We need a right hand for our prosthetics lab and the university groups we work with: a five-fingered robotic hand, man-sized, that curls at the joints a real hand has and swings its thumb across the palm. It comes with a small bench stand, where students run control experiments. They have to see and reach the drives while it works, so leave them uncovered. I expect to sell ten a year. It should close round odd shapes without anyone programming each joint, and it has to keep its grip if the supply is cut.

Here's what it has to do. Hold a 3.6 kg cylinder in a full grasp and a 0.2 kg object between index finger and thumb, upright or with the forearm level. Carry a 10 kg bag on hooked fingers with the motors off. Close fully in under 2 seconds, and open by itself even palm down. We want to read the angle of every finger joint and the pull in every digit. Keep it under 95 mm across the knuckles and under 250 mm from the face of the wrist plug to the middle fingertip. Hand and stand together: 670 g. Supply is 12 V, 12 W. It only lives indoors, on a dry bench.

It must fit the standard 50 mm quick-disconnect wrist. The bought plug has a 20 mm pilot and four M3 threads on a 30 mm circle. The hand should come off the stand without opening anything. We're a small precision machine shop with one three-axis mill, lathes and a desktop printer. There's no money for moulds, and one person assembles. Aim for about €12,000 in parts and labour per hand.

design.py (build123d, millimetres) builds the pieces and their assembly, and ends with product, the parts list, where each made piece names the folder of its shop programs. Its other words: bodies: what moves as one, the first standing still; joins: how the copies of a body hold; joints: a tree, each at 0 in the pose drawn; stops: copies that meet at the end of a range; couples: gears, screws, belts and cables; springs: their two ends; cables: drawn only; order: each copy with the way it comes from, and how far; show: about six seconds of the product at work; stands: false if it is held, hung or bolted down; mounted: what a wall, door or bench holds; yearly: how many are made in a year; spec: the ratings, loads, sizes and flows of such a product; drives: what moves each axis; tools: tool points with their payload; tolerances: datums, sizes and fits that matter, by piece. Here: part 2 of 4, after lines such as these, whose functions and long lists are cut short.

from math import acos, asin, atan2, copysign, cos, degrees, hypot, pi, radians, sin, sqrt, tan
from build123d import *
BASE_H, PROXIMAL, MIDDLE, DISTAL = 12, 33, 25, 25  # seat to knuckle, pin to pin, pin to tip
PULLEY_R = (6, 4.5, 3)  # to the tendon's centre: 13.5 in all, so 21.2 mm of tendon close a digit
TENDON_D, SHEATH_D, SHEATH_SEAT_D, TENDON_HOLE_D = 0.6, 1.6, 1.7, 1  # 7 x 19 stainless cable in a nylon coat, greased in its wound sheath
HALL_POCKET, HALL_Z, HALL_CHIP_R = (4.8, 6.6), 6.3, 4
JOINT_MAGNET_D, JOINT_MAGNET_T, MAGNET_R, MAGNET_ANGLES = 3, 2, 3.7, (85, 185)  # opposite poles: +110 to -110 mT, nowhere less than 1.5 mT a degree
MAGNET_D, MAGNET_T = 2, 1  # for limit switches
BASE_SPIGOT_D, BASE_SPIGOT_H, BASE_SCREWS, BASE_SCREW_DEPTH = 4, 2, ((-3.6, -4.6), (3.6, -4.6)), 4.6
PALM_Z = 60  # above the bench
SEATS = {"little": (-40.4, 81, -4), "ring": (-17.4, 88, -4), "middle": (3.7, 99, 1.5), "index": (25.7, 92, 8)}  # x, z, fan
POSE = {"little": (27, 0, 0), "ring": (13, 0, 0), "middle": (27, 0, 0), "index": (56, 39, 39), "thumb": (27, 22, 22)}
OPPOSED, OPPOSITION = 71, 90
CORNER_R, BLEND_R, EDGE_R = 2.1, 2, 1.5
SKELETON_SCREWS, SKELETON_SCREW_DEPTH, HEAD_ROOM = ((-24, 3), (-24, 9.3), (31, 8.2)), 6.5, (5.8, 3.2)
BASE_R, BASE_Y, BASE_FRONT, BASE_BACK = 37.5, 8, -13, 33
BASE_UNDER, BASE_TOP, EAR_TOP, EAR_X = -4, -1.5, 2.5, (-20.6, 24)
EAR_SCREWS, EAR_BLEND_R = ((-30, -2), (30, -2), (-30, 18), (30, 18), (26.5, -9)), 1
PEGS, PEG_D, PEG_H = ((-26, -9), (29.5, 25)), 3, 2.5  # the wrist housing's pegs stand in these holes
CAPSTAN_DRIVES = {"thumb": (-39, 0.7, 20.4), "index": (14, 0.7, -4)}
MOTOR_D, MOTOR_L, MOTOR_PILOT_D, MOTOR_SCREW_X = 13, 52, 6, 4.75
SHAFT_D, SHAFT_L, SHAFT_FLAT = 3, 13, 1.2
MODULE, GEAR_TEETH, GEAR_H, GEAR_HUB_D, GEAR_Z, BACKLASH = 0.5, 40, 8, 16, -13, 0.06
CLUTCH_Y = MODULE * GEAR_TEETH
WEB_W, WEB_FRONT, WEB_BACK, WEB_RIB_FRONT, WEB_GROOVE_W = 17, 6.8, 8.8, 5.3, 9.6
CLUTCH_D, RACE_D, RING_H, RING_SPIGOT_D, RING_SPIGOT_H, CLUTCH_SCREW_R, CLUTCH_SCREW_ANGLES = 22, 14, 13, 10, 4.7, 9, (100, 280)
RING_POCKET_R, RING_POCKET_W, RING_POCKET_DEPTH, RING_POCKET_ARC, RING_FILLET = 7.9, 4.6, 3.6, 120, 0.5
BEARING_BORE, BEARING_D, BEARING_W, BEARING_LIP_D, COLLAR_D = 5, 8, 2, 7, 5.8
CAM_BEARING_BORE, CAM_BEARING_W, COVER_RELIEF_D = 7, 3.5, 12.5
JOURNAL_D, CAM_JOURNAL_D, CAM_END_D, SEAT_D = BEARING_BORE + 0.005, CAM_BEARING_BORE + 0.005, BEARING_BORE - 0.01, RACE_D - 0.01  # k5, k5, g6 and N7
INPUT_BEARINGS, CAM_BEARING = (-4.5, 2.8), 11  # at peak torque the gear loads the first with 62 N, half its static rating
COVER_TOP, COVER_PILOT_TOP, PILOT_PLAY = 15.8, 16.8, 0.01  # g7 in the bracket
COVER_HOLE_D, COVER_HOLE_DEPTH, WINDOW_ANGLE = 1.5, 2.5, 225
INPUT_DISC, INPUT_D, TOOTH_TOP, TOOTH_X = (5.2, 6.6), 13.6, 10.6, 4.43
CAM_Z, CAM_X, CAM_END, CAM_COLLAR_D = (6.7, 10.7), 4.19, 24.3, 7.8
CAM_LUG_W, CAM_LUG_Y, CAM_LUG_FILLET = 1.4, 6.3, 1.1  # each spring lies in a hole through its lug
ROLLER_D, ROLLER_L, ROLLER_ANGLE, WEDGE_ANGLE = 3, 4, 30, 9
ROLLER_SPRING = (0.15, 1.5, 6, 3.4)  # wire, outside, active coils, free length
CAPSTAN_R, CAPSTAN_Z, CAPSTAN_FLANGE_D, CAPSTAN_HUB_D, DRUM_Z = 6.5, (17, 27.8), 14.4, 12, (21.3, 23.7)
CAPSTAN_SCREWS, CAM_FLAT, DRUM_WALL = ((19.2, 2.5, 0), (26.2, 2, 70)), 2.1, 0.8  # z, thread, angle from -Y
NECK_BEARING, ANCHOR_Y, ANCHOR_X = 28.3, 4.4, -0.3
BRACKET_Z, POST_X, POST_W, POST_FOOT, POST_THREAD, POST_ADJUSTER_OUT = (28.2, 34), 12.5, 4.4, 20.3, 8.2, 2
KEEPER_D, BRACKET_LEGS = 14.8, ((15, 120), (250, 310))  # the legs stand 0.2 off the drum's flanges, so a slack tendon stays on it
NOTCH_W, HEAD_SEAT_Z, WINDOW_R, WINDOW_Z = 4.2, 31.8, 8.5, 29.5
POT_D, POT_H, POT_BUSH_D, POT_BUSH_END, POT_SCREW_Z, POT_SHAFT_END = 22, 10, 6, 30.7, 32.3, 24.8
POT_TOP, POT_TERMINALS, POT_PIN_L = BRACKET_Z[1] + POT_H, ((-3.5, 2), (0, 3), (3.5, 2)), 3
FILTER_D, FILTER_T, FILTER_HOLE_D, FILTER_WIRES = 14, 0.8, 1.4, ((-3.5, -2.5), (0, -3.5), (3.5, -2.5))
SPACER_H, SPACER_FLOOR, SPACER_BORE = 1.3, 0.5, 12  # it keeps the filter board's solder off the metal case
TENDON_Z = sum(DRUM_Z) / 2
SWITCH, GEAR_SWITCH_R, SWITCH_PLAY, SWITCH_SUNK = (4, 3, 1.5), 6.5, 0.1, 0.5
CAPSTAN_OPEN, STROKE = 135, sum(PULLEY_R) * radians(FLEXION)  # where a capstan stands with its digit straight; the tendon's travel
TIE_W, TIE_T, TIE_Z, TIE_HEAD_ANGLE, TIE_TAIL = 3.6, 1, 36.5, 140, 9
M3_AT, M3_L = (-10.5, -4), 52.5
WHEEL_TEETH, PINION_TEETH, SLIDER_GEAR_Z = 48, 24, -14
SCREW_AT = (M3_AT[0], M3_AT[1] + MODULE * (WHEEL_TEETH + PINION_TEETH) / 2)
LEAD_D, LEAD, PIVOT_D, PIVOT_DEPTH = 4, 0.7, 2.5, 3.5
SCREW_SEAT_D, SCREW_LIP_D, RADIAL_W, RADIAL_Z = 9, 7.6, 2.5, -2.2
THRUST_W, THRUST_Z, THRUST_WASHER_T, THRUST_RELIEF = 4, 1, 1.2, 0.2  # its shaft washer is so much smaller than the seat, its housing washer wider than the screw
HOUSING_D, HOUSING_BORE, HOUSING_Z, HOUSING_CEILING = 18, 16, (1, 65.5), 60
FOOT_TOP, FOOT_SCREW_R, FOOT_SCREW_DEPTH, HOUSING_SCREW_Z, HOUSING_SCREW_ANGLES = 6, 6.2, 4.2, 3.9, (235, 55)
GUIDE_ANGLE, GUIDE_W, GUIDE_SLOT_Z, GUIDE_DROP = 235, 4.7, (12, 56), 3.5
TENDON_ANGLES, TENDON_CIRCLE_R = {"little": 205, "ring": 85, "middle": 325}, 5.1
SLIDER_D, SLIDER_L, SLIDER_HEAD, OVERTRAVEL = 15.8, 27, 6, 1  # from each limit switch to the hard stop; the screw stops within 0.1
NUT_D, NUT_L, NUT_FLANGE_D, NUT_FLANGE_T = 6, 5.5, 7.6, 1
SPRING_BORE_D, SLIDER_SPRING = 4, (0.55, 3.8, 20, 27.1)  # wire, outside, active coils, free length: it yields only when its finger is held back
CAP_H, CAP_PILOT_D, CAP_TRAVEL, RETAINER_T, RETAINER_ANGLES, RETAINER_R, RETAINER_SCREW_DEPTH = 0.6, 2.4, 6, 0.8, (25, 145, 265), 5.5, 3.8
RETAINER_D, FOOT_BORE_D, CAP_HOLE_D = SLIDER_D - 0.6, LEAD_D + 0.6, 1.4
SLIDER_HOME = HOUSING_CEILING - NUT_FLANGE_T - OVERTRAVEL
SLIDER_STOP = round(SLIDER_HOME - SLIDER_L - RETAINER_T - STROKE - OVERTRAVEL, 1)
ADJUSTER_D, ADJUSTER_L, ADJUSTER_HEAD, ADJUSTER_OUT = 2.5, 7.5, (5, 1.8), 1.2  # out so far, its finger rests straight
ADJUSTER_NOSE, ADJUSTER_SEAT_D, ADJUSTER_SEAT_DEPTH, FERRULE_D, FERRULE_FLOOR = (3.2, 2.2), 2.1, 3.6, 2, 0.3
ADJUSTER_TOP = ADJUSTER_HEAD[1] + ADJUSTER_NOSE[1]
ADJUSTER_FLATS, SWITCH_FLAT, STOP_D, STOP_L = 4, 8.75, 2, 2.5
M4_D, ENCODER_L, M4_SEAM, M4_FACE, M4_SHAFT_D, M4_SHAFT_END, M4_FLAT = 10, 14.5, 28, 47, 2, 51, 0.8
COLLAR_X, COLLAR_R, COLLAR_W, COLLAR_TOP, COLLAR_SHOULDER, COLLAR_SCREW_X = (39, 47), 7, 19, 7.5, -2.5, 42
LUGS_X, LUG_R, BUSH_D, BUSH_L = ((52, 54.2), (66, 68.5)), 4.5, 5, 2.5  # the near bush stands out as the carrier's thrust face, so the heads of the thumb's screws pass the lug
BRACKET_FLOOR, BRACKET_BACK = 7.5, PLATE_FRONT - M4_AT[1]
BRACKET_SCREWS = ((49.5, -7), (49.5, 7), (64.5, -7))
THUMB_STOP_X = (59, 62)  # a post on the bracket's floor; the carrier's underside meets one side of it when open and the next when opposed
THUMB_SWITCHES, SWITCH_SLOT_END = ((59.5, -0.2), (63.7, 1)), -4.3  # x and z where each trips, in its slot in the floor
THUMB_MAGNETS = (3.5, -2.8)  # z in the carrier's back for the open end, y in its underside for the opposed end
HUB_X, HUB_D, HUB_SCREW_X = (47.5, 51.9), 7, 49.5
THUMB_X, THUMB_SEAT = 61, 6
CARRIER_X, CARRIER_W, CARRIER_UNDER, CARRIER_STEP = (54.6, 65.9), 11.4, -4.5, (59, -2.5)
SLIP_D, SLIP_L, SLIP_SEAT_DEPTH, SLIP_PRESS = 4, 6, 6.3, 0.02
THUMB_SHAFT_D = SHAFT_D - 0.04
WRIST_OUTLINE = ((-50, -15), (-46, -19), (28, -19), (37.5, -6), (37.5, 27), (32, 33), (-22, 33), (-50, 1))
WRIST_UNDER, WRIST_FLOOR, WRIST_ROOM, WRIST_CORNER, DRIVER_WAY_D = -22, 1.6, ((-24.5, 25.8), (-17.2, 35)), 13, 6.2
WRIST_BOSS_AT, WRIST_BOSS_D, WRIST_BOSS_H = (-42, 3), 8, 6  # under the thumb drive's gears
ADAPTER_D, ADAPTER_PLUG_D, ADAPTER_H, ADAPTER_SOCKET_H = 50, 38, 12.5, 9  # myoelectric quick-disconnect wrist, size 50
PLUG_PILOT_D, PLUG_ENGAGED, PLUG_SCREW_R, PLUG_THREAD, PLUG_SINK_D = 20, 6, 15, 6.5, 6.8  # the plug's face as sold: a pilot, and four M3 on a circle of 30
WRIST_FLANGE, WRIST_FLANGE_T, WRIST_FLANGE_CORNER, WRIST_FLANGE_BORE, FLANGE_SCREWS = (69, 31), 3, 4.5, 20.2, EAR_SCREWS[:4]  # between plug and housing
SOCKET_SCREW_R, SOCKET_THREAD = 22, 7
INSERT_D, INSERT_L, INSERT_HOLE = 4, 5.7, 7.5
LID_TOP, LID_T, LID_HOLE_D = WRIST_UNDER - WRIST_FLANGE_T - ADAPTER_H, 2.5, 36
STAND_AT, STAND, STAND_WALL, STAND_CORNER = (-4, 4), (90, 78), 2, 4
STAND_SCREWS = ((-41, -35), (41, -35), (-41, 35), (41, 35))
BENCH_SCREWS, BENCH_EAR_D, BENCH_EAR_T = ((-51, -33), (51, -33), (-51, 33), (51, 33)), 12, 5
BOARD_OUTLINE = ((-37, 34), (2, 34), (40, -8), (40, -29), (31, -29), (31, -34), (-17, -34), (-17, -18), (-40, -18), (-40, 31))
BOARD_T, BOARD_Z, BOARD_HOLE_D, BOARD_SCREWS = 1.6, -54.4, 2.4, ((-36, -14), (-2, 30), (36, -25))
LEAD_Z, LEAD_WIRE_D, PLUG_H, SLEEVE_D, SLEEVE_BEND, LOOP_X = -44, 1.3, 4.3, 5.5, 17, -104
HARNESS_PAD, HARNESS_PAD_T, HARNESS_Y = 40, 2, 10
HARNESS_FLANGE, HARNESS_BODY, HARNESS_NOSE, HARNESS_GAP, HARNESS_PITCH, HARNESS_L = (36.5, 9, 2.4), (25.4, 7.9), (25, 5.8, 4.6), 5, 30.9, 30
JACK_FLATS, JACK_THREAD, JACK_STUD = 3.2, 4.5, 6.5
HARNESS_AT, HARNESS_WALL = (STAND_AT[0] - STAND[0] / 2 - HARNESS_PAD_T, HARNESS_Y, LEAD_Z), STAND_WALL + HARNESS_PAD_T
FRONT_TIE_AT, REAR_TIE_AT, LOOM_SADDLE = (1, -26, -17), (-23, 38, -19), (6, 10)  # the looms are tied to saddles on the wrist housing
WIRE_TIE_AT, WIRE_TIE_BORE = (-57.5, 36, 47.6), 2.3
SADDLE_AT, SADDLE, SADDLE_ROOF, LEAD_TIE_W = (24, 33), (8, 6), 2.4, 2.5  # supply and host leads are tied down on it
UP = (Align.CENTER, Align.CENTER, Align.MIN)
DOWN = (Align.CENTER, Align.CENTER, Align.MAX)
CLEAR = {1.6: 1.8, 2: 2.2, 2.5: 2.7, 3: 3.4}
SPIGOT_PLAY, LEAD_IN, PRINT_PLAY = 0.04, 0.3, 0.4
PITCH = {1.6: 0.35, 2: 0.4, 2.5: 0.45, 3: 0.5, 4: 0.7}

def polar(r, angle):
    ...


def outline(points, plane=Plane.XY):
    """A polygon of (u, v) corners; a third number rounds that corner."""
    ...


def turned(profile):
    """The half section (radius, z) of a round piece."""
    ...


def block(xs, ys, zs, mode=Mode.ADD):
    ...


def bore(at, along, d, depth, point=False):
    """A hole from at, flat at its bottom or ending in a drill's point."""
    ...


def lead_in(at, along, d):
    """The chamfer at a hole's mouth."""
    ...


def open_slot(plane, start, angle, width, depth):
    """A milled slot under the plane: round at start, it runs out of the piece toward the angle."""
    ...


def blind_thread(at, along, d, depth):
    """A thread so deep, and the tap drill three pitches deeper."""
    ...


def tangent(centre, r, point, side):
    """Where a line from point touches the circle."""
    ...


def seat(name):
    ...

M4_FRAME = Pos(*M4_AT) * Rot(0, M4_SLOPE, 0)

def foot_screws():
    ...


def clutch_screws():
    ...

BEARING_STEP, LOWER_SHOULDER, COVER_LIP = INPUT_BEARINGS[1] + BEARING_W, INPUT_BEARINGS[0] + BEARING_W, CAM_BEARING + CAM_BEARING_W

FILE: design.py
RING_POCKET_ANGLES = [angle + 90 for angle in CLUTCH_SCREW_ANGLES]


def clutch_ring_profile():
    """Its two bearing seats are H7, with a shoulder between them."""
    spigot, race, seat_r, lip, end, c = (RING_SPIGOT_D - SPIGOT_PLAY) / 2, RACE_D / 2, BEARING_D / 2, BEARING_LIP_D / 2, -RING_SPIGOT_H, LEAD_IN
    return [(seat_r + c, end), (spigot - c, end), (spigot, end + c), (spigot, 0), (CLUTCH_D / 2, 0), (CLUTCH_D / 2, RING_H), (race + c, RING_H), (race, RING_H - c), (race, BEARING_STEP, RING_FILLET),
            (seat_r + c, BEARING_STEP), (seat_r, BEARING_STEP - c), (seat_r, INPUT_BEARINGS[1]), (lip, INPUT_BEARINGS[1]), (lip, LOWER_SHOULDER), (seat_r, LOWER_SHOULDER), (seat_r, end + c)]


def make_clutch_ring():
    with BuildPart() as part:
        revolve(turned(clutch_ring_profile()), Axis.Z)
        with BuildSketch():
            with BuildLine(mode=Mode.PRIVATE) as arcs:
                for middle in RING_POCKET_ANGLES:
                    CenterArc((0, 0), RING_POCKET_R, middle - RING_POCKET_ARC / 2, RING_POCKET_ARC)
            for arc in arcs.edges():
                SlotArc(arc, RING_POCKET_W)
        extrude(amount=RING_POCKET_DEPTH, dir=(0, 0, 1), mode=Mode.SUBTRACT)
        floors = part.faces().filter_by_position(Axis.Z, RING_POCKET_DEPTH - 0.01, RING_POCKET_DEPTH + 0.01).filter_by(Plane.XY)
        fillet(floors.edges(), RING_FILLET)
        with Locations(*clutch_screws()):
            Cylinder(CLEAR[2] / 2, RING_H, align=UP, mode=Mode.SUBTRACT)
    return part.part


def make_clutch_cover():
    """The cam's bearing is pressed into it and centres it on the ring; its pilot centres the bracket with the capstan's bearing."""
    pilot, seat_r, relief, way, c = (KEEPER_D - PILOT_PLAY) / 2, SEAT_D / 2, COVER_RELIEF_D / 2, BEARING_LIP_D / 2, LEAD_IN
    with BuildPart() as part:
        revolve(turned([(seat_r + c, RING_H), (CLUTCH_D / 2, RING_H), (CLUTCH_D / 2, COVER_TOP), (pilot, COVER_TOP), (pilot, COVER_PILOT_TOP), (way, COVER_PILOT_TOP),
                        (way, COVER_LIP + c), (relief, COVER_LIP + c), (relief, COVER_LIP), (seat_r, COVER_LIP), (seat_r, RING_H + c)]), Axis.Z)
        with Locations(*clutch_screws()):
            Cylinder(CLEAR[2] / 2, COVER_TOP, align=UP, mode=Mode.SUBTRACT)
        bore(*COVER_HOLE, COVER_HOLE_D, COVER_HOLE_DEPTH, point=True)  # for a pin spanner
    return part.part


COVER_HOLE = (*polar(CLUTCH_D / 2, WINDOW_ANGLE), (RING_H + COVER_TOP) / 2), (*polar(-1, WINDOW_ANGLE), 0)


def input_profile():
    r, journal, step = SHAFT_D / 2 - 0.01, JOURNAL_D / 2, INPUT_BEARINGS[0] + 0.1
    return [(0, GEAR_Z), (r - 0.3, GEAR_Z), (r, GEAR_Z + 0.3), (r, step), (journal - 0.3, step), (journal, step + 0.3), (journal, BEARING_STEP),
            (COLLAR_D / 2, BEARING_STEP), (COLLAR_D / 2, INPUT_DISC[0]), (INPUT_D / 2, INPUT_DISC[0]), (INPUT_D / 2, TOOTH_TOP), (0, TOOTH_TOP)]


def make_clutch_input():
    """Its two teeth first push two rollers out of their wedges, then drive the cam by its flats. Their faces undercut the rollers, and draw them off the race."""
    with BuildPart() as part:
        revolve(turned(input_profile()), Axis.Z)
        block((-TOOTH_X, TOOTH_X), (-INPUT_D, INPUT_D), (INPUT_DISC[1], TOOTH_TOP), Mode.SUBTRACT)
        block((-SHAFT_D, SHAFT_D), (-SHAFT_D, -SHAFT_FLAT), (GEAR_Z, GEAR_Z + GEAR_H), Mode.SUBTRACT)
    return part.part


ROLLER_ORBIT = (RACE_D - ROLLER_D) / 2
RAMP = ROLLER_ORBIT * cos(radians(WEDGE_ANGLE)) - ROLLER_D / 2  # from the axis to each of the cam's four ramps
RAMP_ANGLE = ROLLER_ANGLE - WEDGE_ANGLE
ROLLER_X, ROLLER_Y = polar(ROLLER_ORBIT, 90 - ROLLER_ANGLE)
ROLLER_Z = INPUT_DISC[1] + ROLLER_L / 2


def on_ramp(x):
    return x, (RAMP - x * sin(radians(RAMP_ANGLE))) / cos(radians(RAMP_ANGLE))


def cam_outline():
    quarter = [on_ramp(CAM_X), (*on_ramp(CAM_LUG_W / 2), CAM_LUG_FILLET), (CAM_LUG_W / 2, CAM_LUG_Y)]
    half = quarter + [(-x, *rest) for x, *rest in reversed(quarter)]
    return half + [(-x, -y, *rest) for x, y, *rest in half]


def cam_shaft_profile():
    collar, journal, r = CAM_COLLAR_D / 2, CAM_JOURNAL_D / 2, CAM_END_D / 2
    return [(0, CAM_Z[1]), (collar, CAM_Z[1]), (collar, CAM_BEARING), (journal, CAM_BEARING), (journal, COVER_LIP - 0.3), (journal - 0.3, COVER_LIP), (r, COVER_LIP),
            (r, CAM_END - 0.3), (r - 0.3, CAM_END), (0, CAM_END)]


CAM_FLAT_Z = [CAPSTAN_SCREWS[0][0] + side * 2 for side in (-1, 1)]


def make_clutch_cam():
    """A load on it wedges two rollers between its ramps and the ring, whichever way it turns."""
    with BuildPart() as part:
        extrude(outline(cam_outline(), Plane.XY.offset(CAM_Z[0])), amount=CAM_Z[1] - CAM_Z[0], dir=(0, 0, 1))
        revolve(turned(cam_shaft_profile()), Axis.Z)
        block((-CAM_X, CAM_X), (-CAM_X, -CAM_FLAT), CAM_FLAT_Z, Mode.SUBTRACT)
        for side in (-1, 1):
            bore((-CAM_X, side * ROLLER_Y, ROLLER_Z), (1, 0, 0), ROLLER_SPRING[1] + 0.1, 2 * CAM_X)
    return part.part


def coil_spring(wire, outside, length):
    with BuildPart() as part:
        Cylinder(outside / 2, length, align=UP)
        Hole(outside / 2 - wire)
    return part.part


ROLLER_SPRING_L = 2 * ROLLER_X - ROLLER_D
SLIDER_SPRING_L = SLIDER_L - SLIDER_HEAD - CAP_H


def make_roller_spring():
    return coil_spring(*ROLLER_SPRING[:2], ROLLER_SPRING_L)


DRUM_R = CAPSTAN_R - TENDON_D / 2 - 0.05
ANCHOR_ANGLE, NECK_END = round(degrees(asin(ANCHOR_Y / CAPSTAN_R))), NECK_BEARING + BEARING_W


def make_capstan():
    """The tendon comes across the drum through its anchor hole, and draws its stop against the hole's shoulder."""
    hub, flange, step, collar, neck = CAPSTAN_HUB_D / 2, CAPSTAN_FLANGE_D / 2, CAM_END + 0.3, COLLAR_D / 2, JOURNAL_D / 2
    with BuildPart() as part:
        revolve(turned([(BEARING_BORE / 2, CAPSTAN_Z[0]), (hub, CAPSTAN_Z[0]), (hub, DRUM_Z[0] - DRUM_WALL), (flange, DRUM_Z[0] - DRUM_WALL), (flange, DRUM_Z[0]), (DRUM_R, DRUM_Z[0]), (DRUM_R, DRUM_Z[1]),
                        (flange, DRUM_Z[1]), (flange, DRUM_Z[1] + DRUM_WALL), (hub, DRUM_Z[1] + DRUM_WALL), (hub, CAPSTAN_Z[1]), (collar, CAPSTAN_Z[1]), (collar, NECK_BEARING),
                        (neck, NECK_BEARING), (neck, NECK_END - 0.3), (neck - 0.3, NECK_END), (SHAFT_D / 2, NECK_END), (SHAFT_D / 2, step), (BEARING_BORE / 2, step)]), Axis.Z)
        lead_in((0, 0, CAPSTAN_Z[0]), (0, 0, 1), BEARING_BORE)
        lead_in((0, 0, NECK_END), (0, 0, -1), SHAFT_D)
        for z, d, angle in CAPSTAN_SCREWS:
            bore((0, 0, z), (*polar(1, angle - 90), 0), d, flange)
        bore((-DRUM_R, ANCHOR_Y, TENDON_Z), (1, 0, 0), STOP_D + 0.1, DRUM_R + ANCHOR_X, point=True)
        bore((-DRUM_R, ANCHOR_Y, TENDON_Z), (1, 0, 0), TENDON_HOLE_D, 2 * DRUM_R)
    return part.part


BRACKET_NOTCHES = [*[(angle, CLUTCH_SCREW_R - NOTCH_W / 2, HEAD_SEAT_Z) for angle in CLUTCH_SCREW_ANGLES], (WINDOW_ANGLE, WINDOW_R - NOTCH_W / 2, WINDOW_Z)]  # angle, inner end, floor
BRACKET_GAPS = [(end, start + 360 * (start < end)) for (_, end), (start, _) in zip(BRACKET_LEGS, BRACKET_LEGS[::-1])]


def make_potentiometer_bracket():
    """It stands on the cover's pilot on two legs, which are bored in one setting with the seats of the capstan's bearing and the potentiometer.
    Its post holds the sheath's adjuster in line with the drum."""
    (under, top), r, up = BRACKET_Z, CLUTCH_D / 2, (0, 0, 1)
    near, far = ((POST_X, CAPSTAN_R + side * POST_W / 2) for side in (-1, 1))
    with BuildPart() as part:
        with BuildSketch(Plane.XY.offset(POST_FOOT)):
            Circle(r)
            Polygon((0, 0), tangent((0, 0), r, near, -1), near, far, tangent((0, 0), r, far, 1), align=None)
        extrude(amount=top - POST_FOOT)
        with Locations((0, 0, COVER_TOP)):
            Cylinder(r, POST_FOOT - COVER_TOP, align=UP)
        bore((0, 0, COVER_TOP), up, KEEPER_D, under - COVER_TOP)
        lead_in((0, 0, COVER_TOP), up, KEEPER_D)
        for start, end in BRACKET_GAPS:
            revolve(outline([(0, COVER_TOP), (2 * r, COVER_TOP), (2 * r, under), (0, under)], Plane.XZ.rotated((0, 0, start))), Axis.Z, end - start, mode=Mode.SUBTRACT)
        bore((0, 0, under), up, POT_BUSH_D, top - under)
        bore((0, 0, under), up, BEARING_LIP_D, NECK_END + 0.3 - under)
        bore((0, 0, under), up, BEARING_D, NECK_END + 0.1 - under)
        lead_in((0, 0, under), up, BEARING_D)
        lead_in((0, 0, top), (0, 0, -1), POT_BUSH_D)
        for place in clutch_screws():
            bore((*place, COVER_TOP), up, CLEAR[2], top - COVER_TOP)
        for angle, inner, floor in BRACKET_NOTCHES:
            open_slot(Plane.XY.offset(top), polar(inner, angle), angle, NOTCH_W, top - floor)
        bore((0, 0, POT_SCREW_Z), (*polar(1, WINDOW_ANGLE), 0), 2, r)
        bore((POST_X, CAPSTAN_R, TENDON_Z), (-1, 0, 0), ADJUSTER_D, POST_THREAD)
        bore((POST_X, CAPSTAN_R, TENDON_Z), (-1, 0, 0), ADJUSTER_D - PITCH[ADJUSTER_D], POST_X - 1)
    return part.part


def make_filter_spacer():
    with BuildPart() as part:
        Cylinder(FILTER_D / 2, SPACER_H, align=UP)
        bore((0, 0, SPACER_FLOOR), (0, 0, 1), SPACER_BORE, SPACER_H)
        for place in POT_TERMINALS:
            bore((*place, 0), (0, 0, 1), FILTER_HOLE_D, SPACER_FLOOR)
    return part.part


def make_filter_board():
    with BuildPart() as part:
        Cylinder(FILTER_D / 2, FILTER_T, align=UP)
        for place in POT_TERMINALS:
            bore((*place, 0), (0, 0, 1), FILTER_HOLE_D, FILTER_T)
    return part.part


# ================================================================ slider drive, with its origin on the screw's axis
def make_slider_housing():
    r, inside = HOUSING_D / 2, HOUSING_BORE / 2
    with BuildPart() as part:
        revolve(turned([(inside, HOUSING_Z[0]), (r, HOUSING_Z[0]), (r, HOUSING_Z[1] - 0.3), (r - 0.3, HOUSING_Z[1]), (0, HOUSING_Z[1]), (0, HOUSING_CEILING), (inside, HOUSING_CEILING)]), Axis.Z)
        bore((0, 0, HOUSING_CEILING), (0, 0, 1), PIVOT_D, HOUSING_Z[1] - HOUSING_CEILING)
        for angle in TENDON_ANGLES.values():
            bore((*polar(TENDON_CIRCLE_R, angle), HOUSING_CEILING), (0, 0, 1), ADJUSTER_D, HOUSING_Z[1] - HOUSING_CEILING)
        with BuildSketch(Plane(origin=(0, 0, sum(GUIDE_SLOT_Z) / 2), x_dir=(0, 0, 1), z_dir=(*polar(1, GUIDE_ANGLE), 0))):
            SlotCenterToCenter(GUIDE_SLOT_Z[1] - GUIDE_SLOT_Z[0], GUIDE_W)
        extrude(amount=r + 1, mode=Mode.SUBTRACT)
        with Locations(Rot(0, 0, GUIDE_ANGLE + 180) * Pos(SWITCH_FLAT, 0, HOUSING_Z[0])):  # the limit switches' flat
            Box(1, HOUSING_D, HOUSING_Z[1], align=(Align.MIN, Align.CENTER, Align.MIN), mode=Mode.SUBTRACT)
        for angle in HOUSING_SCREW_ANGLES:
            bore((0, 0, HOUSING_SCREW_Z), (*polar(1, angle), 0), CLEAR[2], r + 1)
    return part.part


def make_slider_foot():
    """It holds the screw's bearings, and its neck stops the slider."""
    spigot, ceiling, lip, way, seat_r = (HOUSING_BORE - SPIGOT_PLAY) / 2, THRUST_Z + THRUST_W, SCREW_LIP_D / 2, FOOT_BORE_D / 2, SCREW_SEAT_D / 2
    with BuildPart() as part:
        revolve(turned([(seat_r + LEAD_IN, BASE_TOP), (HOUSING_D / 2, BASE_TOP), (HOUSING_D / 2, HOUSING_Z[0]), (spigot, HOUSING_Z[0]), (spigot, FOOT_TOP - 0.3), (spigot - 0.3, FOOT_TOP),
                        (lip, FOOT_TOP), (lip, SLIDER_STOP), (way, SLIDER_STOP), (way, ceiling), (seat_r, ceiling), (seat_r, BASE_TOP + LEAD_IN)]), Axis.Z)
        for place in foot_screws():
            blind_thread((*place, BASE_TOP), (0, 0, 1), 1.6, FOOT_SCREW_DEPTH)
        for angle in HOUSING_SCREW_ANGLES:
            bore((0, 0, HOUSING_SCREW_Z), (*polar(1, angle), 0), 2, HOUSING_D / 2)
    return part.part


LEAD_CLIP, LEAD_SHOULDER = (3.2, 0.6), BASE_UNDER - 1.5  # DIN 6799: groove, thickness
LEAD_GROOVES = [(z, z + LEAD_CLIP[1] + 0.05) for z in (RADIAL_Z - LEAD_CLIP[1] - 0.1, RADIAL_Z + RADIAL_W + 0.05)]  # on each side of the radial bearing; the upper clip carries the thrust bearing
LEAD_THREAD = (SLIDER_STOP + RETAINER_T + SLIDER_L - NUT_L - 3, HOUSING_CEILING - 0.2)


def lead_screw_profile():
    r, shaft, pivot, top = LEAD_D / 2, SHAFT_D / 2 - 0.01, PIVOT_D / 2 - 0.02, HOUSING_CEILING + PIVOT_DEPTH
    grooves = [point for low, high in LEAD_GROOVES for point in ((r, low), (LEAD_CLIP[0] / 2, low), (LEAD_CLIP[0] / 2, high), (r, high))]
    return [(0, SLIDER_GEAR_Z), (shaft - 0.3, SLIDER_GEAR_Z), (shaft, SLIDER_GEAR_Z + 0.3), (shaft, LEAD_SHOULDER), (r - 0.3, LEAD_SHOULDER), (r, LEAD_SHOULDER + 0.3), *grooves,
            (r, LEAD_THREAD[1] - 0.4), (r - 0.4, LEAD_THREAD[1]), (pivot, LEAD_THREAD[1]), (pivot, top - 0.3), (pivot - 0.3, top), (0, top)]


def make_lead_screw():
    """M4 x 0.7: a lead angle of 3.6 degrees, so it locks itself."""
    with BuildPart() as part:
        revolve(turned(lead_screw_profile()), Axis.Z)
        block((-SHAFT_D, SHAFT_D), (-SHAFT_D, -SHAFT_FLAT), (SLIDER_GEAR_Z, SLIDER_GEAR_Z + GEAR_H), Mode.SUBTRACT)
    return part.part


GUIDE_SEAT = 7.3


def make_slider():
    """Its top is z = 0. Three springs lie in it round the screw, one for each tendon."""
    r, up, down = SLIDER_D / 2, (0, 0, 1), (0, 0, -1)
    with BuildPart() as part:
        revolve(turned([(NUT_D / 2, 0), (r - 0.3, 0), (r, -0.3), (r, 0.3 - SLIDER_L), (r - 0.3, -SLIDER_L), (LEAD_D / 2 + 0.15, -SLIDER_L), (LEAD_D / 2 + 0.15, -NUT_L - 0.2), (NUT_D / 2, -NUT_L - 0.2)]), Axis.Z)
        for angle in TENDON_ANGLES.values():
            bore((*polar(TENDON_CIRCLE_R, angle), -SLIDER_L), up, SPRING_BORE_D, SLIDER_L - SLIDER_HEAD)
            bore((*polar(TENDON_CIRCLE_R, angle), 0), down, TENDON_HOLE_D, SLIDER_HEAD)
        for angle in RETAINER_ANGLES:
            blind_thread((*polar(RETAINER_R, angle), -SLIDER_L), up, 1.6, RETAINER_SCREW_DEPTH)
        for angle in (GUIDE_ANGLE, GUIDE_ANGLE + 180):  # flats for the guide screw and, opposite, the magnet
            with Locations(Rot(0, 0, angle) * Pos(GUIDE_SEAT, 0, 0)):
                Box(2, SLIDER_D, SLIDER_HEAD, align=(Align.MIN, Align.CENTER, Align.MAX), mode=Mode.SUBTRACT)
        bore((0, 0, -GUIDE_DROP), (*polar(1, GUIDE_ANGLE), 0), 2.5, r)
        bore((*polar(GUIDE_SEAT, GUIDE_ANGLE + 180), -GUIDE_DROP), (*polar(1, GUIDE_ANGLE), 0), MAGNET_D + 0.1, MAGNET_T)
    return part.part


def make_lead_nut():
    r = NUT_D / 2 + 0.015
    with BuildPart() as part:
        revolve(turned([(LEAD_D / 2, -NUT_L), (r - 0.3, -NUT_L), (r, 0.3 - NUT_L), (r, 0), (NUT_FLANGE_D / 2, 0), (NUT_FLANGE_D / 2, NUT_FLANGE_T), (LEAD_D / 2, NUT_FLANGE_T)]), Axis.Z)
    return part.part


def make_slider_spring():
    return coil_spring(*SLIDER_SPRING[:2], SLIDER_SPRING_L)


def make_spring_cap():
    """Its stem guides the spring and ends the travel before the coils close."""
    r, hole, top = SPRING_BORE_D / 2 - 0.05, CAP_HOLE_D / 2, SLIDER_L - SLIDER_HEAD - CAP_TRAVEL
    with BuildPart() as part:
        revolve(turned([(hole, 0), (r, 0), (r, CAP_H), (CAP_PILOT_D / 2, CAP_H), (CAP_PILOT_D / 2, top), (hole, top)]), Axis.Z)
    return part.part


def retainer_holes():
    return [((0, 0), FOOT_BORE_D), *[(polar(TENDON_CIRCLE_R, a), STOP_D + 0.5) for a in TENDON_ANGLES.values()], *[(polar(RETAINER_R, a), CLEAR[1.6]) for a in RETAINER_ANGLES]]


def make_cap_retainer():
    with BuildPart() as part:
        Cylinder(RETAINER_D / 2, RETAINER_T, align=UP)
        for place, d in retainer_holes():
            bore((*place, 0), (0, 0, 1), d, RETAINER_T)
    return part.part

def adjuster_profile():
    r, (head, high), nose = ADJUSTER_D / 2, ADJUSTER_HEAD, ADJUSTER_NOSE[0] / 2
    return [(TENDON_HOLE_D / 2, -ADJUSTER_L), (r - 0.25, -ADJUSTER_L), (r, 0.25 - ADJUSTER_L), (r, 0), (head / 2, 0), (head / 2, high), (nose, high), (nose, ADJUSTER_TOP),
            (TENDON_HOLE_D / 2, ADJUSTER_TOP)]


def make_sheath_adjuster():
    """It is set with a 4 mm spanner, and turns about the sheath's ferrule."""
    head, high = ADJUSTER_HEAD
    with BuildPart() as part:
        revolve(turned(adjuster_profile()), Axis.Z)
        bore((0, 0, ADJUSTER_TOP), (0, 0, -1), ADJUSTER_SEAT_D, ADJUSTER_SEAT_DEPTH)
        lead_in((0, 0, ADJUSTER_TOP), (0, 0, -1), ADJUSTER_SEAT_D)
        for side in (-1, 1):
            block((-head, head), (side * ADJUSTER_FLATS / 2, side * head), (0, high), Mode.SUBTRACT)
    return part.part


# ================================================================ opposition drive
def post_outline(r, x):
    """A round-topped post on the bracket's floor, about the opposition axis."""
    with BuildSketch(Plane.YZ.offset(x)) as sketch:
        Circle(r)
        Rectangle(BRACKET_BACK, 2 * r, align=(Align.MIN, Align.CENTER))
    return sketch.sketch


def make_thumb_bracket():
    w, along = COLLAR_W / 2, (1, 0, 0)
    with BuildPart() as part:
        extrude(post_outline(COLLAR_R, COLLAR_X[0]), amount=COLLAR_X[1] - COLLAR_X[0], dir=along)
        block(COLLAR_X, (COLLAR_SHOULDER, BRACKET_BACK), (-w, COLLAR_TOP))
        floor = [(COLLAR_X[0], -w), (LUGS_X[1][1], -w), (LUGS_X[1][1], LUG_R), (LUGS_X[0][0], LUG_R, CORNER_R), (LUGS_X[0][0], w), (COLLAR_X[1], w), (COLLAR_X[0], COLLAR_TOP)]
        extrude(outline(floor, Plane.XZ.offset(-BRACKET_BACK)), amount=BRACKET_BACK - BRACKET_FLOOR, dir=(0, -1, 0))
        block(THUMB_STOP_X, (-CARRIER_UNDER, BRACKET_FLOOR), (-w, CARRIER_UNDER))
        for near, far in LUGS_X:
            extrude(post_outline(LUG_R, near), amount=far - near, dir=along)
            bore((near, 0, 0), along, BUSH_D, far - near)
        bore((COLLAR_X[0], 0, 0), along, M4_D, COLLAR_X[1] - COLLAR_X[0])
        for x, way, d in ((COLLAR_X[0], 1, M4_D), (LUGS_X[0][0], 1, BUSH_D), (LUGS_X[1][1], -1, BUSH_D)):
            lead_in((x, 0, 0), (way, 0, 0), d)
        bore((COLLAR_SCREW_X, 0, 0), (0, 0, 1), 2, w)
        for u, v in BRACKET_SCREWS:
            bore((u, BRACKET_FLOOR, v), (0, 1, 0), CLEAR[2], BRACKET_BACK - BRACKET_FLOOR)
        for x, _ in THUMB_SWITCHES:
            open_slot(Plane.XZ.offset(-BRACKET_FLOOR), (x, SWITCH_SLOT_END), 90, SWITCH[1] + SWITCH_PLAY, SWITCH[2])
    return part.part


def thumb_shaft_profile():
    r, end = THUMB_SHAFT_D / 2, LUGS_X[1][1] + 0.3
    return [(0, HUB_X[0]), (HUB_D / 2, HUB_X[0]), (HUB_D / 2, HUB_X[1]), (r, HUB_X[1]), (r, end - 0.3), (r - 0.3, end), (0, end)]


def make_thumb_shaft():
    """The gearhead's shaft extension, along Z."""
    with BuildPart() as part:
        revolve(turned(thumb_shaft_profile()), Axis.Z)
        bore((0, 0, HUB_X[0]), (0, 0, 1), M4_SHAFT_D + 0.05, M4_SHAFT_END + 0.2 - HUB_X[0], point=True)
        bore((0, 0, HUB_SCREW_X), (0, -1, 0), 2, HUB_D / 2)
    return part.part


def carrier_screws():
    return [(THUMB_X + y, -x) for x, y in BASE_SCREWS]


CARRIER_MAGNETS = [((THUMB_SWITCHES[0][0], CARRIER_W / 2, THUMB_MAGNETS[0]), (0, -1, 0)), ((THUMB_SWITCHES[1][0], THUMB_MAGNETS[1], CARRIER_UNDER), (0, 0, 1))]


def make_thumb_carrier():
    w, (step_x, step_z) = CARRIER_W / 2, CARRIER_STEP
    with BuildPart() as part:
        block(CARRIER_X, (-w, w), (CARRIER_UNDER, THUMB_SEAT))
        block((CARRIER_X[0], step_x), (-w, w), (CARRIER_UNDER, step_z), Mode.SUBTRACT)
        bore((CARRIER_X[0], 0, 0), (1, 0, 0), SHAFT_D, CARRIER_X[1] - CARRIER_X[0])
        bore((THUMB_X, 0, THUMB_SEAT), (0, 0, -1), BASE_SPIGOT_D, BASE_SPIGOT_H + 0.3)
        bore((CARRIER_X[1], 0, 0), (-1, 0, 0), SLIP_D, SLIP_SEAT_DEPTH)
        lead_in((CARRIER_X[1], 0, 0), (-1, 0, 0), SLIP_D)
        for place in carrier_screws():
            bore((*place, THUMB_SEAT), (0, 0, -1), CLEAR[2], THUMB_SEAT - step_z)
        for at, along in CARRIER_MAGNETS:
            bore(at, along, JOINT_MAGNET_D + 0.1, JOINT_MAGNET_T)
    return part.part


# ================================================================ wrist and stand
PLUG_SCREWS = [polar(PLUG_SCREW_R, angle) for angle in (45, 135, 225, 315)]
FLANGE_HOLES = [(x, y - BASE_Y) for x, y in FLANGE_SCREWS]
LOOM_SADDLES = [(Pos(*FRONT_TIE_AT), 5), (Location(Plane(origin=REAR_TIE_AT, x_dir=(0, 0, 1), z_dir=(1, 0, 0))), 8)]  # the loom runs along Z, and so deep on +Y is the saddle
HARNESS_FRAME = Location(Plane(origin=HARNESS_AT, x_dir=(0, 1, 0), z_dir=(-1, 0, 0)))  # Z points out of the tray
JACKS = [(side * HARNESS_PITCH / 2, 0) for side in (-1, 1)]
SOCKET_SCREWS = [(polar(SOCKET_SCREW_R, angle)[0], BASE_Y + polar(SOCKET_SCREW_R, angle)[1]) for angle in (90, 210, 330)]


def make_wrist_housing():
    """It shields the gears under the base plate. Its side walls carry the hand: the base plate is screwed onto them, the wrist flange under them."""
    ((left, right), (front, back)), up = WRIST_ROOM, (0, 0, 1)
    with BuildPart() as part:
        extrude(outline([(*p, 2) for p in WRIST_OUTLINE], Plane.XY.offset(WRIST_UNDER)), amount=BASE_UNDER - WRIST_UNDER, dir=up)
        room = [(left, front, 3), (right - WRIST_CORNER, front, 3), (right, front + WRIST_CORNER, 3), (right, back), (left, back)]
        extrude(outline(room, Plane.XY.offset(WRIST_UNDER + WRIST_FLOOR)), amount=-WRIST_UNDER, dir=up, mode=Mode.SUBTRACT)
        bore((0, BASE_Y, WRIST_UNDER), up, PLUG_PILOT_D + PRINT_PLAY, WRIST_FLOOR)
        with BuildSketch(Plane.XY.offset(WRIST_UNDER)):  # the skeleton's screws go in through these
            SlotCenterPoint((Vector(SKELETON_SCREWS[0]) + Vector(SKELETON_SCREWS[1])) / 2, SKELETON_SCREWS[1], DRIVER_WAY_D)
            with Locations(SKELETON_SCREWS[2]):
                Circle(DRIVER_WAY_D / 2)
        extrude(amount=-WRIST_UNDER, dir=up, mode=Mode.SUBTRACT)
        for place in EAR_SCREWS:
            bore((*place, BASE_UNDER), (0, 0, -1), INSERT_D, INSERT_HOLE)
        for place in FLANGE_SCREWS:
            bore((*place, WRIST_UNDER), up, INSERT_D, INSERT_HOLE)
        with Locations(*[(*place, BASE_UNDER) for place in PEGS]):
            Cylinder(PEG_D / 2, PEG_H, align=UP)
        chamfer(part.edges().group_by(Axis.Z)[-1], 0.5)
        with Locations((*WRIST_BOSS_AT, BASE_UNDER)):
            Cylinder(WRIST_BOSS_D / 2, WRIST_BOSS_H, align=UP)
        (width, length), inward = LOOM_SADDLE, (Align.CENTER, Align.MIN, Align.CENTER)
        for place, depth in LOOM_SADDLES:
            with Locations(place * Pos(0, SLEEVE_D / 2, 0)):
                Box(width, depth, length, align=inward)
                with Locations((0, SADDLE_ROOF, 0)):
                    Box(width, TIE_T + 0.6, LEAD_TIE_W + 0.5, align=inward, mode=Mode.SUBTRACT)
    return part.part


def make_wrist_flange():
    """The wrist's plug is screwed under it with sunk screws; then it is screwed under the housing's side walls."""
    with BuildPart() as part:
        with BuildSketch():
            RectangleRounded(*WRIST_FLANGE, WRIST_FLANGE_CORNER)
        extrude(amount=WRIST_FLANGE_T)
        Hole(WRIST_FLANGE_BORE / 2)
        with Locations(*FLANGE_HOLES):
            Hole(CLEAR[3] / 2)
        with Locations(*[(*place, WRIST_FLANGE_T) for place in PLUG_SCREWS]):
            CounterSinkHole(CLEAR[3] / 2, PLUG_SINK_D / 2, WRIST_FLANGE_T, 90)
    return part.part


def on_stand(place):
    return STAND_AT[0] + place[0], STAND_AT[1] + place[1]


STAND_RIM, SADDLE_TOP = LID_TOP - LID_T, LEAD_Z - LEAD_WIRE_D / 2


def make_stand_tray():
    floor = STAND_WALL - PALM_Z
    with BuildPart() as part:
        with BuildSketch(Plane.XY.offset(-PALM_Z)):
            with Locations(STAND_AT):
                RectangleRounded(*STAND, STAND_CORNER)
        extrude(amount=STAND_RIM + PALM_Z)
        for x, y in BENCH_SCREWS:
            with BuildSketch(Plane.XY.offset(-PALM_Z)):
                with Locations(on_stand((x - copysign(BENCH_EAR_D / 2, x), y))):
                    SlotCenterToCenter(BENCH_EAR_D, BENCH_EAR_D)
            extrude(amount=BENCH_EAR_T)
            bore((*on_stand((x, y)), -PALM_Z), (0, 0, 1), 4.5, BENCH_EAR_T)
        block((HARNESS_AT[0], HARNESS_AT[0] + HARNESS_WALL), (HARNESS_Y - HARNESS_PAD / 2, HARNESS_Y + HARNESS_PAD / 2), (-PALM_Z, STAND_RIM))
        with BuildSketch(Plane.XY.offset(floor)):
            with Locations(STAND_AT):
                RectangleRounded(STAND[0] - 2 * STAND_WALL, STAND[1] - 2 * STAND_WALL, STAND_CORNER - STAND_WALL)
        extrude(amount=PALM_Z, mode=Mode.SUBTRACT)
        for place in STAND_SCREWS:
            with Locations((*on_stand(place), floor)):
                Cylinder(3.6, STAND_RIM - floor, align=UP)
            bore((*on_stand(place), STAND_RIM), (0, 0, -1), INSERT_D, INSERT_HOLE)
        for place in BOARD_SCREWS:
            with Locations((*on_stand(place), floor)):
                Cylinder(2.8, BOARD_Z - floor, align=UP)
            bore((*on_stand(place), BOARD_Z), (0, 0, -1), 1.8, BOARD_Z + PALM_Z)
        with Locations((*SADDLE_AT, floor)):
            Box(*SADDLE, SADDLE_TOP - floor, align=UP)
        with Locations((*SADDLE_AT, SADDLE_TOP - SADDLE_ROOF)):
            Box(SADDLE[0], LEAD_TIE_W + 0.5, TIE_T + 0.6, align=DOWN, mode=Mode.SUBTRACT)
        with Locations((SADDLE_AT[0], STAND_AT[1] + STAND[1] / 2, SADDLE_TOP - PRINT_PLAY)):  # notches for supply and host, and for the harness socket
            Box(SADDLE[0], 3 * STAND_WALL, 10, align=UP, mode=Mode.SUBTRACT)
        with Locations((*HARNESS_AT[:2], LEAD_Z - (HARNESS_BODY[1] + PRINT_PLAY) / 2)):
            Box(HARNESS_WALL, HARNESS_BODY[0] + PRINT_PLAY, 10, align=(Align.MIN, Align.CENTER, Align.MIN), mode=Mode.SUBTRACT)
        for place in JACKS:
            bore((HARNESS_FRAME * Pos(*place)).position, (1, 0, 0), 2 + PRINT_PLAY, HARNESS_WALL)
    return part.part


LID_HOLES = [*[(*place, CLEAR[3]) for place in (*map(on_stand, STAND_SCREWS), *SOCKET_SCREWS)], (0, BASE_Y, LID_HOLE_D)]


def make_stand_lid():
    """It carries the wrist's socket, and is open inside it."""
    with BuildPart() as part:
        with BuildSketch():
            with Locations(STAND_AT):
                RectangleRounded(*STAND, STAND_CORNER)
        extrude(amount=LID_T)
        for x, y, d in LID_HOLES:
            bore((x, y, 0), (0, 0, 1), d, LID_T)
    return part.part


def make_main_board():
    """It has the palm's outline. On the bench it lies in the stand, so that the drives stay open to view."""
    with BuildPart() as part:
        extrude(outline(BOARD_OUTLINE), amount=BOARD_T, dir=(0, 0, 1))
        for place in BOARD_SCREWS:
            bore((*place, 0), (0, 0, 1), BOARD_HOLE_D, BOARD_T)
    return part.part


# ================================================================ bought parts
HEADS = {"ISO4762": {1.6: (3, 1.6, 1.5), 2: (3.8, 2, 1.5), 2.5: (4.5, 2.5, 2), 3: (5.5, 3, 2.5)},
         "ISO7045": {2: (4, 1.6, 2.2), 2.2: (4.2, 1.8, 2.2), 3: (5.6, 2.4, 3)}}
SET_KEYS, SUNK_KEYS = {2: 0.9, 2.5: 1.3}, {2: 1.3, 3: 2}


def screw(standard, d, length):
    with BuildPart() as part:
        Cylinder(d / 2, length, align=DOWN)
        if standard == "ISO10642":
            Cone(d / 2, 1.12 * d, 0.62 * d, align=DOWN)
            top, key = 0, SUNK_KEYS[d]
        elif standard == "ISO4026":
            top, key = 0, SET_KEYS[d]
        else:
            head, top, key = HEADS[standard][d]
            Cylinder(head / 2, top, align=UP)
            chamfer(part.edges().sort_by(Axis.Z)[-1], top * (0.4 if standard == "ISO7045" else 0.1))
        with BuildSketch(Plane.XY.offset(top)):
            if standard == "ISO7045":
                Rectangle(key, key / 4)
                Rectangle(key / 4, key)
            else:
                RegularPolygon(key / 2, 6, major_radius=False)
        extrude(amount=-0.4 * d, mode=Mode.SUBTRACT)
    return part.part


def ring(inside, outside, length, align=UP):
    with BuildPart() as part:
        Cylinder(outside / 2, length, align=align)
        if inside:
            Hole(inside / 2)
    return part.part


def nut(d, flats, height):
    with BuildPart() as part:
        with BuildSketch():
            RegularPolygon(flats / 2, 6, major_radius=False)
        extrude(amount=height)
        Hole(d / 2)
    return part.part


def e_clip(groove, outside, t):
    with BuildPart() as part:
        Cylinder(outside / 2, t, align=UP)
        Hole(groove / 2)
        block((0, outside), (-0.42 * groove, 0.42 * groove), (0, t), Mode.SUBTRACT)
    return part.part


def gearmotor(length, seam):
    """13 mm gearhead, motor and encoder, on its face at z = 0 with the shaft down."""
    r = MOTOR_D / 2
    with BuildPart() as part:
        revolve(turned([(SHAFT_D / 2, -1.5), (MOTOR_PILOT_D / 2 - 0.01, -1.5), (MOTOR_PILOT_D / 2 - 0.01, 0), (r, 0), (r, seam - 0.2), (r - 0.2, seam), (r, seam + 0.2), (r, length - 2.4), (r - 0.2, length - 2.2),
                        (r, length - 2), (r, length - 0.4), (r - 0.4, length), (0, length), (0, 6), (SHAFT_D / 2, 6)]), Axis.Z)
        for side in (-1, 1):
            bore((side * MOTOR_SCREW_X, 0, 0), (0, 0, 1), 1.6, 4.2)
    return part.part


def flat_shaft(d, flat, z, flat_z):
    with BuildPart() as part:
        with Locations((0, 0, z[0])):
            Cylinder(d / 2 - 0.01, z[1] - z[0], align=UP)
        block((-d, d), (-d, -flat), flat_z, Mode.SUBTRACT)
    return part.part


def make_opposition_gearmotor():
    r = M4_D / 2 - 0.01
    with BuildPart() as part:
        revolve(turned([(0, ENCODER_L - 3), (2, ENCODER_L - 3), (2, ENCODER_L), (r, ENCODER_L), (r, M4_SEAM - 0.6), (r - 0.6, M4_SEAM - 0.6), (r - 0.6, M4_SEAM + 0.6), (r, M4_SEAM + 0.6),
                        (r, M4_FACE), (M4_SHAFT_D / 2, M4_FACE), (M4_SHAFT_D / 2, M4_FACE - 5), (0, M4_FACE - 5)]), Axis.Z)
    return part.part


def make_opposition_encoder():
    with BuildPart() as part:
        Cylinder(M4_D / 2, ENCODER_L, align=UP)
        bore((0, 0, ENCODER_L), (0, 0, -1), 4, 3)
    return part.part


def make_potentiometer():
    r = POT_D / 2
    with BuildPart() as part:
        revolve(turned([(SHAFT_D / 2, POT_BUSH_END), (POT_BUSH_D / 2 - 0.02, POT_BUSH_END), (POT_BUSH_D / 2 - 0.02, BRACKET_Z[1]), (r, BRACKET_Z[1]), (r, POT_TOP, 1), (0, POT_TOP),
                        (0, BRACKET_Z[1] + 4), (SHAFT_D / 2, BRACKET_Z[1] + 4)]), Axis.Z)
        with Locations(*[(*p, POT_TOP) for p in POT_TERMINALS]):
            Cylinder(0.6, POT_PIN_L, align=UP)
    return part.part


def make_sheath_ferrule():
    with BuildPart() as part:
        Cylinder(FERRULE_D / 2, ADJUSTER_SEAT_DEPTH, align=UP)
        Hole(TENDON_HOLE_D / 2)
        bore((0, 0, FERRULE_FLOOR), (0, 0, 1), SHEATH_D, ADJUSTER_SEAT_DEPTH)
    return part.part


def make_angle_sensor():
    with BuildPart() as part:
        with BuildSketch():
            RectangleRounded(HALL_POCKET[0] - 0.3, HALL_POCKET[1] - 0.3, 1)
        extrude(amount=0.5)
        with Locations((0, HALL_CHIP_R - HALL_Z, 0.5)):
            Box(2.9, 1.6, 0.7, align=UP)
        with Locations((0, 1.8, 0.5)), GridLocations(1.3, 1, 3, 1):
            Box(0.8, 1.6, 0.3, align=UP)
    return part.part


def small_box(*size):
    with BuildPart() as part:
        Box(*size, align=UP)
    return part.part


def tie_outline(grow):
    """Round the motor, the web's corners and the potentiometer."""
    a, b, corner = MOTOR_D / 2 + grow, POT_D / 2 + grow, (WEB_W / 2 + grow, WEB_RIB_FRONT - grow / 3)
    front, back = tangent((0, 0), a, corner, -1), tangent((0, CLUTCH_Y), b, corner, 1)
    flip = lambda p: (-p[0], p[1])
    with BuildSketch() as sketch:
        with BuildLine():
            Polyline(front, corner, back)
            ThreePointArc(back, (0, CLUTCH_Y + b), flip(back))
            Polyline(flip(back), flip(corner), flip(front))
            ThreePointArc(flip(front), (0, -a), front)
        make_face()
    return sketch.sketch


def make_cable_tie():
    with BuildPart() as part:
        extrude(tie_outline(TIE_T), amount=TIE_W, dir=(0, 0, 1))
        extrude(tie_outline(0), amount=TIE_W, dir=(0, 0, 1), mode=Mode.SUBTRACT)
        with Locations(Pos(0, CLUTCH_Y, TIE_W / 2) * Rot(0, 0, TIE_HEAD_ANGLE) * Pos(POT_D / 2 + TIE_T / 2, 0, 0)):
            Box(4, 4.5, TIE_W + 1.6, align=(Align.MIN, Align.CENTER, Align.CENTER))
            Box(4 + TIE_TAIL, TIE_T, TIE_W, align=(Align.MIN, Align.CENTER, Align.CENTER))
    return part.part


def make_lead_tie():
    """Round the saddle's roof and the leads on it; its origin is under the roof."""
    w, top, y = SADDLE[0] / 2, SADDLE_ROOF + LEAD_WIRE_D, (-LEAD_TIE_W / 2, LEAD_TIE_W / 2)
    with BuildPart() as part:
        block((-w - TIE_T, w + TIE_T), y, (-TIE_T, top + TIE_T))
        block((-w, w), y, (0, top), Mode.SUBTRACT)
        with Locations((w, 0, top / 2)):
            Box(4, 4.5, 4.5, align=(Align.MIN, Align.CENTER, Align.CENTER))
    return part.part


def make_wire_tie():
    """Round the three wires of the thumb drive's potentiometer, which run along Z."""
    with BuildPart() as part:
        Cylinder(WIRE_TIE_BORE / 2 + TIE_T, LEAD_TIE_W)
        Hole(WIRE_TIE_BORE / 2)
        with Locations((WIRE_TIE_BORE / 2 + TIE_T / 2, 0, 0)):
            Box(3, 4, 4.5, align=(Align.MIN, Align.CENTER, Align.CENTER))
    return part.part


def make_loom_tie():
    """Round a loom on Z and its saddle's roof on +Y."""
    w, r, back = LOOM_SADDLE[0] / 2, SLEEVE_D / 2, SLEEVE_D / 2 + SADDLE_ROOF
    with BuildPart() as part:
        for t, mode in ((TIE_T, Mode.ADD), (0, Mode.SUBTRACT)):
            extrude(outline([(-w - t, -r - t, r + t), (w + t, -r - t, r + t), (w + t, back + t), (-w - t, back + t)]), amount=LEAD_TIE_W / 2, both=True, mode=mode)
        with Locations((0, -r - TIE_T / 2, 0)):
            Box(4, 3, 4.5, align=(Align.CENTER, Align.MAX, Align.CENTER))
    return part.part


HARNESS_FACE = HARNESS_FLANGE[2] + HARNESS_GAP


def make_harness_socket():
    """Its two jack posts hold it in the wall, and take the plug's screws."""
    t, (long, wide, deep) = HARNESS_FLANGE[2], HARNESS_NOSE
    with BuildPart() as part:
        Box(*HARNESS_FLANGE, align=UP)
        Box(*HARNESS_BODY, HARNESS_WALL, align=DOWN)
        with BuildSketch(Plane.XY.offset(t)):
            RectangleRounded(long + 1.4, wide + 1.4, 2)
            with Locations(*JACKS):
                RegularPolygon(JACK_FLATS / 2, 6, major_radius=False)
        extrude(amount=HARNESS_GAP)
        with BuildSketch(Plane.XY.offset(HARNESS_FACE)):
            RectangleRounded(long + 0.2, wide + 0.2, 1.4)
        extrude(amount=-deep - 0.2, mode=Mode.SUBTRACT)
        with Locations(*JACKS):
            Cylinder(1, JACK_STUD, align=DOWN)
        for place in JACKS:
            bore((*place, HARNESS_FACE), (0, 0, -1), 2, JACK_THREAD)
    return part.part


def make_harness_plug():
    """With its backshell, which narrows to the cable clamp."""
    (long, wide, deep), w, start, clamp = HARNESS_NOSE, HARNESS_BODY[0] / 2, HARNESS_FACE + HARNESS_FLANGE[2], HARNESS_L - 4
    with BuildPart() as part:
        with BuildSketch(Plane.XY.offset(HARNESS_FACE)):
            RectangleRounded(long, wide, 1.3)
        extrude(amount=-deep)
        with Locations((0, 0, HARNESS_FACE)):
            Box(*HARNESS_FLANGE, align=UP)
        half = [(w, start), (w, start + 8), (6, clamp - 2), (6, clamp), (9, clamp), (9, HARNESS_L)]
        extrude(outline(half + [(-x, z) for x, z in reversed(half)], Plane.XZ), amount=HARNESS_FLANGE[1] / 2, both=True)
        for place in JACKS:
            bore((*place, HARNESS_FACE), (0, 0, 1), CLEAR[2], HARNESS_FLANGE[2])
    return part.part


SOCKET_THREADS = [(x, y - BASE_Y, 0) for x, y in SOCKET_SCREWS]


def make_wrist_socket():
    """The stand's half of the quick-disconnect wrist; its ball lock is left undrawn."""
    r, bore_r, top = ADAPTER_D / 2, ADAPTER_PLUG_D / 2, ADAPTER_SOCKET_H
    with BuildPart() as part:
        revolve(turned([(bore_r, 0), (r, 0), (r, top - 0.4), (r - 0.4, top), (bore_r + 0.5, top), (bore_r, top - 0.5)]), Axis.Z)
        for at in SOCKET_THREADS:
            bore(at, (0, 0, 1), 3, SOCKET_THREAD)
    return part.part


def make_wrist_plug():
    """The hand's half: spigot, collar and pilot."""
    r, plug, pilot, seam = ADAPTER_D / 2, (ADAPTER_PLUG_D - SPIGOT_PLAY) / 2, PLUG_PILOT_D / 2, ADAPTER_SOCKET_H
    end, top = seam - PLUG_ENGAGED, ADAPTER_H + WRIST_FLANGE_T + WRIST_FLOOR
    with BuildPart() as part:
        revolve(turned([(0, end), (plug - 0.5, end), (plug, end + 0.5), (plug, seam), (r - 0.4, seam), (r, seam + 0.4), (r, ADAPTER_H), (pilot, ADAPTER_H), (pilot, top - 0.5), (pilot - 0.5, top), (0, top)]), Axis.Z)
        for place in PLUG_SCREWS:
            bore((*place, ADAPTER_H), (0, 0, -1), 3, PLUG_THREAD)
    return part.part


# ================================================================ where everything stands
def facing(origin, z_dir):
    return Location(Plane(origin=origin, z_dir=z_dir))


def beneath(x, y, z):
    return Pos(x, y, z) * Rot(180, 0, 0)


def from_front(z, distance):
    """A set screw that comes from -Y, with its top so far from the axis."""
    return facing((0, -distance, z), (0, -1, 0))


def taken_up(name):
    """Tendon that a digit has given, as it stands."""
    return sum(r * radians(a) for r, a in zip(PULLEY_R, POSE[name]))


def chain(root, angles):
    proximal = root * Rot(angles[0], 0, 0)
    middle = proximal * Pos(0, 0, PROXIMAL) * Rot(angles[1], 0, 0)
    return root, proximal, middle, middle * Pos(0, 0, MIDDLE) * Rot(angles[2], 0, 0)


PALM, ACROSS, SIDE = Pos(0, 0, PALM_Z), Rot(0, 90, 0), Location(Plane.YZ)
M4 = PALM * M4_FRAME
THUMB = M4 * Rot(OPPOSED, 0, 0)
THUMB_SHAFT = THUMB * ACROSS * Rot(0, 0, -90)
ROOTS = {**{name: PALM * seat(name) * Pos(0, 0, BASE_H) for name in SEATS}, "thumb": THUMB * Pos(THUMB_X, 0, THUMB_SEAT + BASE_H) * Rot(0, 0, -90)}
LINKS = {name: chain(root, POSE[name]) for name, root in ROOTS.items()}  # base, proximal, middle, tip
CHEEKS = {name: (links[0], links[1] * Pos(0, 0, PROXIMAL), links[2] * Pos(0, 0, MIDDLE)) for name, links in LINKS.items()}
PINS = [link for links in LINKS.values() for link in links[1:]]
TIPS = [links[3] for links in LINKS.values()]
PLAIN, PADDED = ("little", "ring", "middle"), ("index", "thumb")
DRIVES = {name: PALM * Pos(*place) for name, place in CAPSTAN_DRIVES.items()}
CLUTCHES = [drive * Pos(0, CLUTCH_Y, 0) for drive in DRIVES.values()]
TOOTH = 360 / GEAR_TEETH
MOTOR_ROTORS = [drive * Rot(0, 0, TOOTH) for drive in DRIVES.values()]
CLUTCH_ROTORS = [clutch * Rot(0, 0, ((CAPSTAN_OPEN + degrees(taken_up(name) / CAPSTAN_R)) // TOOTH + 0.5) * TOOTH) for name, clutch in zip(DRIVES, CLUTCHES)]
COUPLING = Rot(0, 0, CAPSTAN_SCREWS[1][2])
M3 = PALM * Pos(*M3_AT, BASE_TOP)
SCREW_AXIS = PALM * Pos(*SCREW_AT, 0)
SCREW_ROTOR = SCREW_AXIS * Rot(0, 0, 180 + 180 / PINION_TEETH)
SLIDER = SCREW_AXIS * Pos(0, 0, SLIDER_HOME)
ADJUSTERS = {  # they set each digit's rest
    **{name: SCREW_AXIS * Pos(*polar(TENDON_CIRCLE_R, a), HOUSING_Z[1] + ADJUSTER_OUT + taken_up(name)) for name, a in TENDON_ANGLES.items()},
    **{name: clutch * Pos(POST_X + POST_ADJUSTER_OUT, CAPSTAN_R, TENDON_Z) * ACROSS for name, clutch in zip(DRIVES, CLUTCHES)}}
TIES = [DRIVES["thumb"] * Pos(0, 0, TIE_Z), DRIVES["index"] * Pos(0, 0, TIE_Z + TIE_W) * Rot(0, 180, 0)]
CAPS = [SLIDER * Pos(*polar(TENDON_CIRCLE_R, angle), -SLIDER_L) for angle in TENDON_ANGLES.values()]
GEAR_PLACES = [rotor * Pos(0, 0, GEAR_Z) for pair in zip(MOTOR_ROTORS, CLUTCH_ROTORS) for rotor in pair]
WHEEL_PLACE, PINION_PLACE = M3 * Pos(0, 0, SLIDER_GEAR_Z - BASE_TOP), SCREW_ROTOR * Pos(0, 0, SLIDER_GEAR_Z)
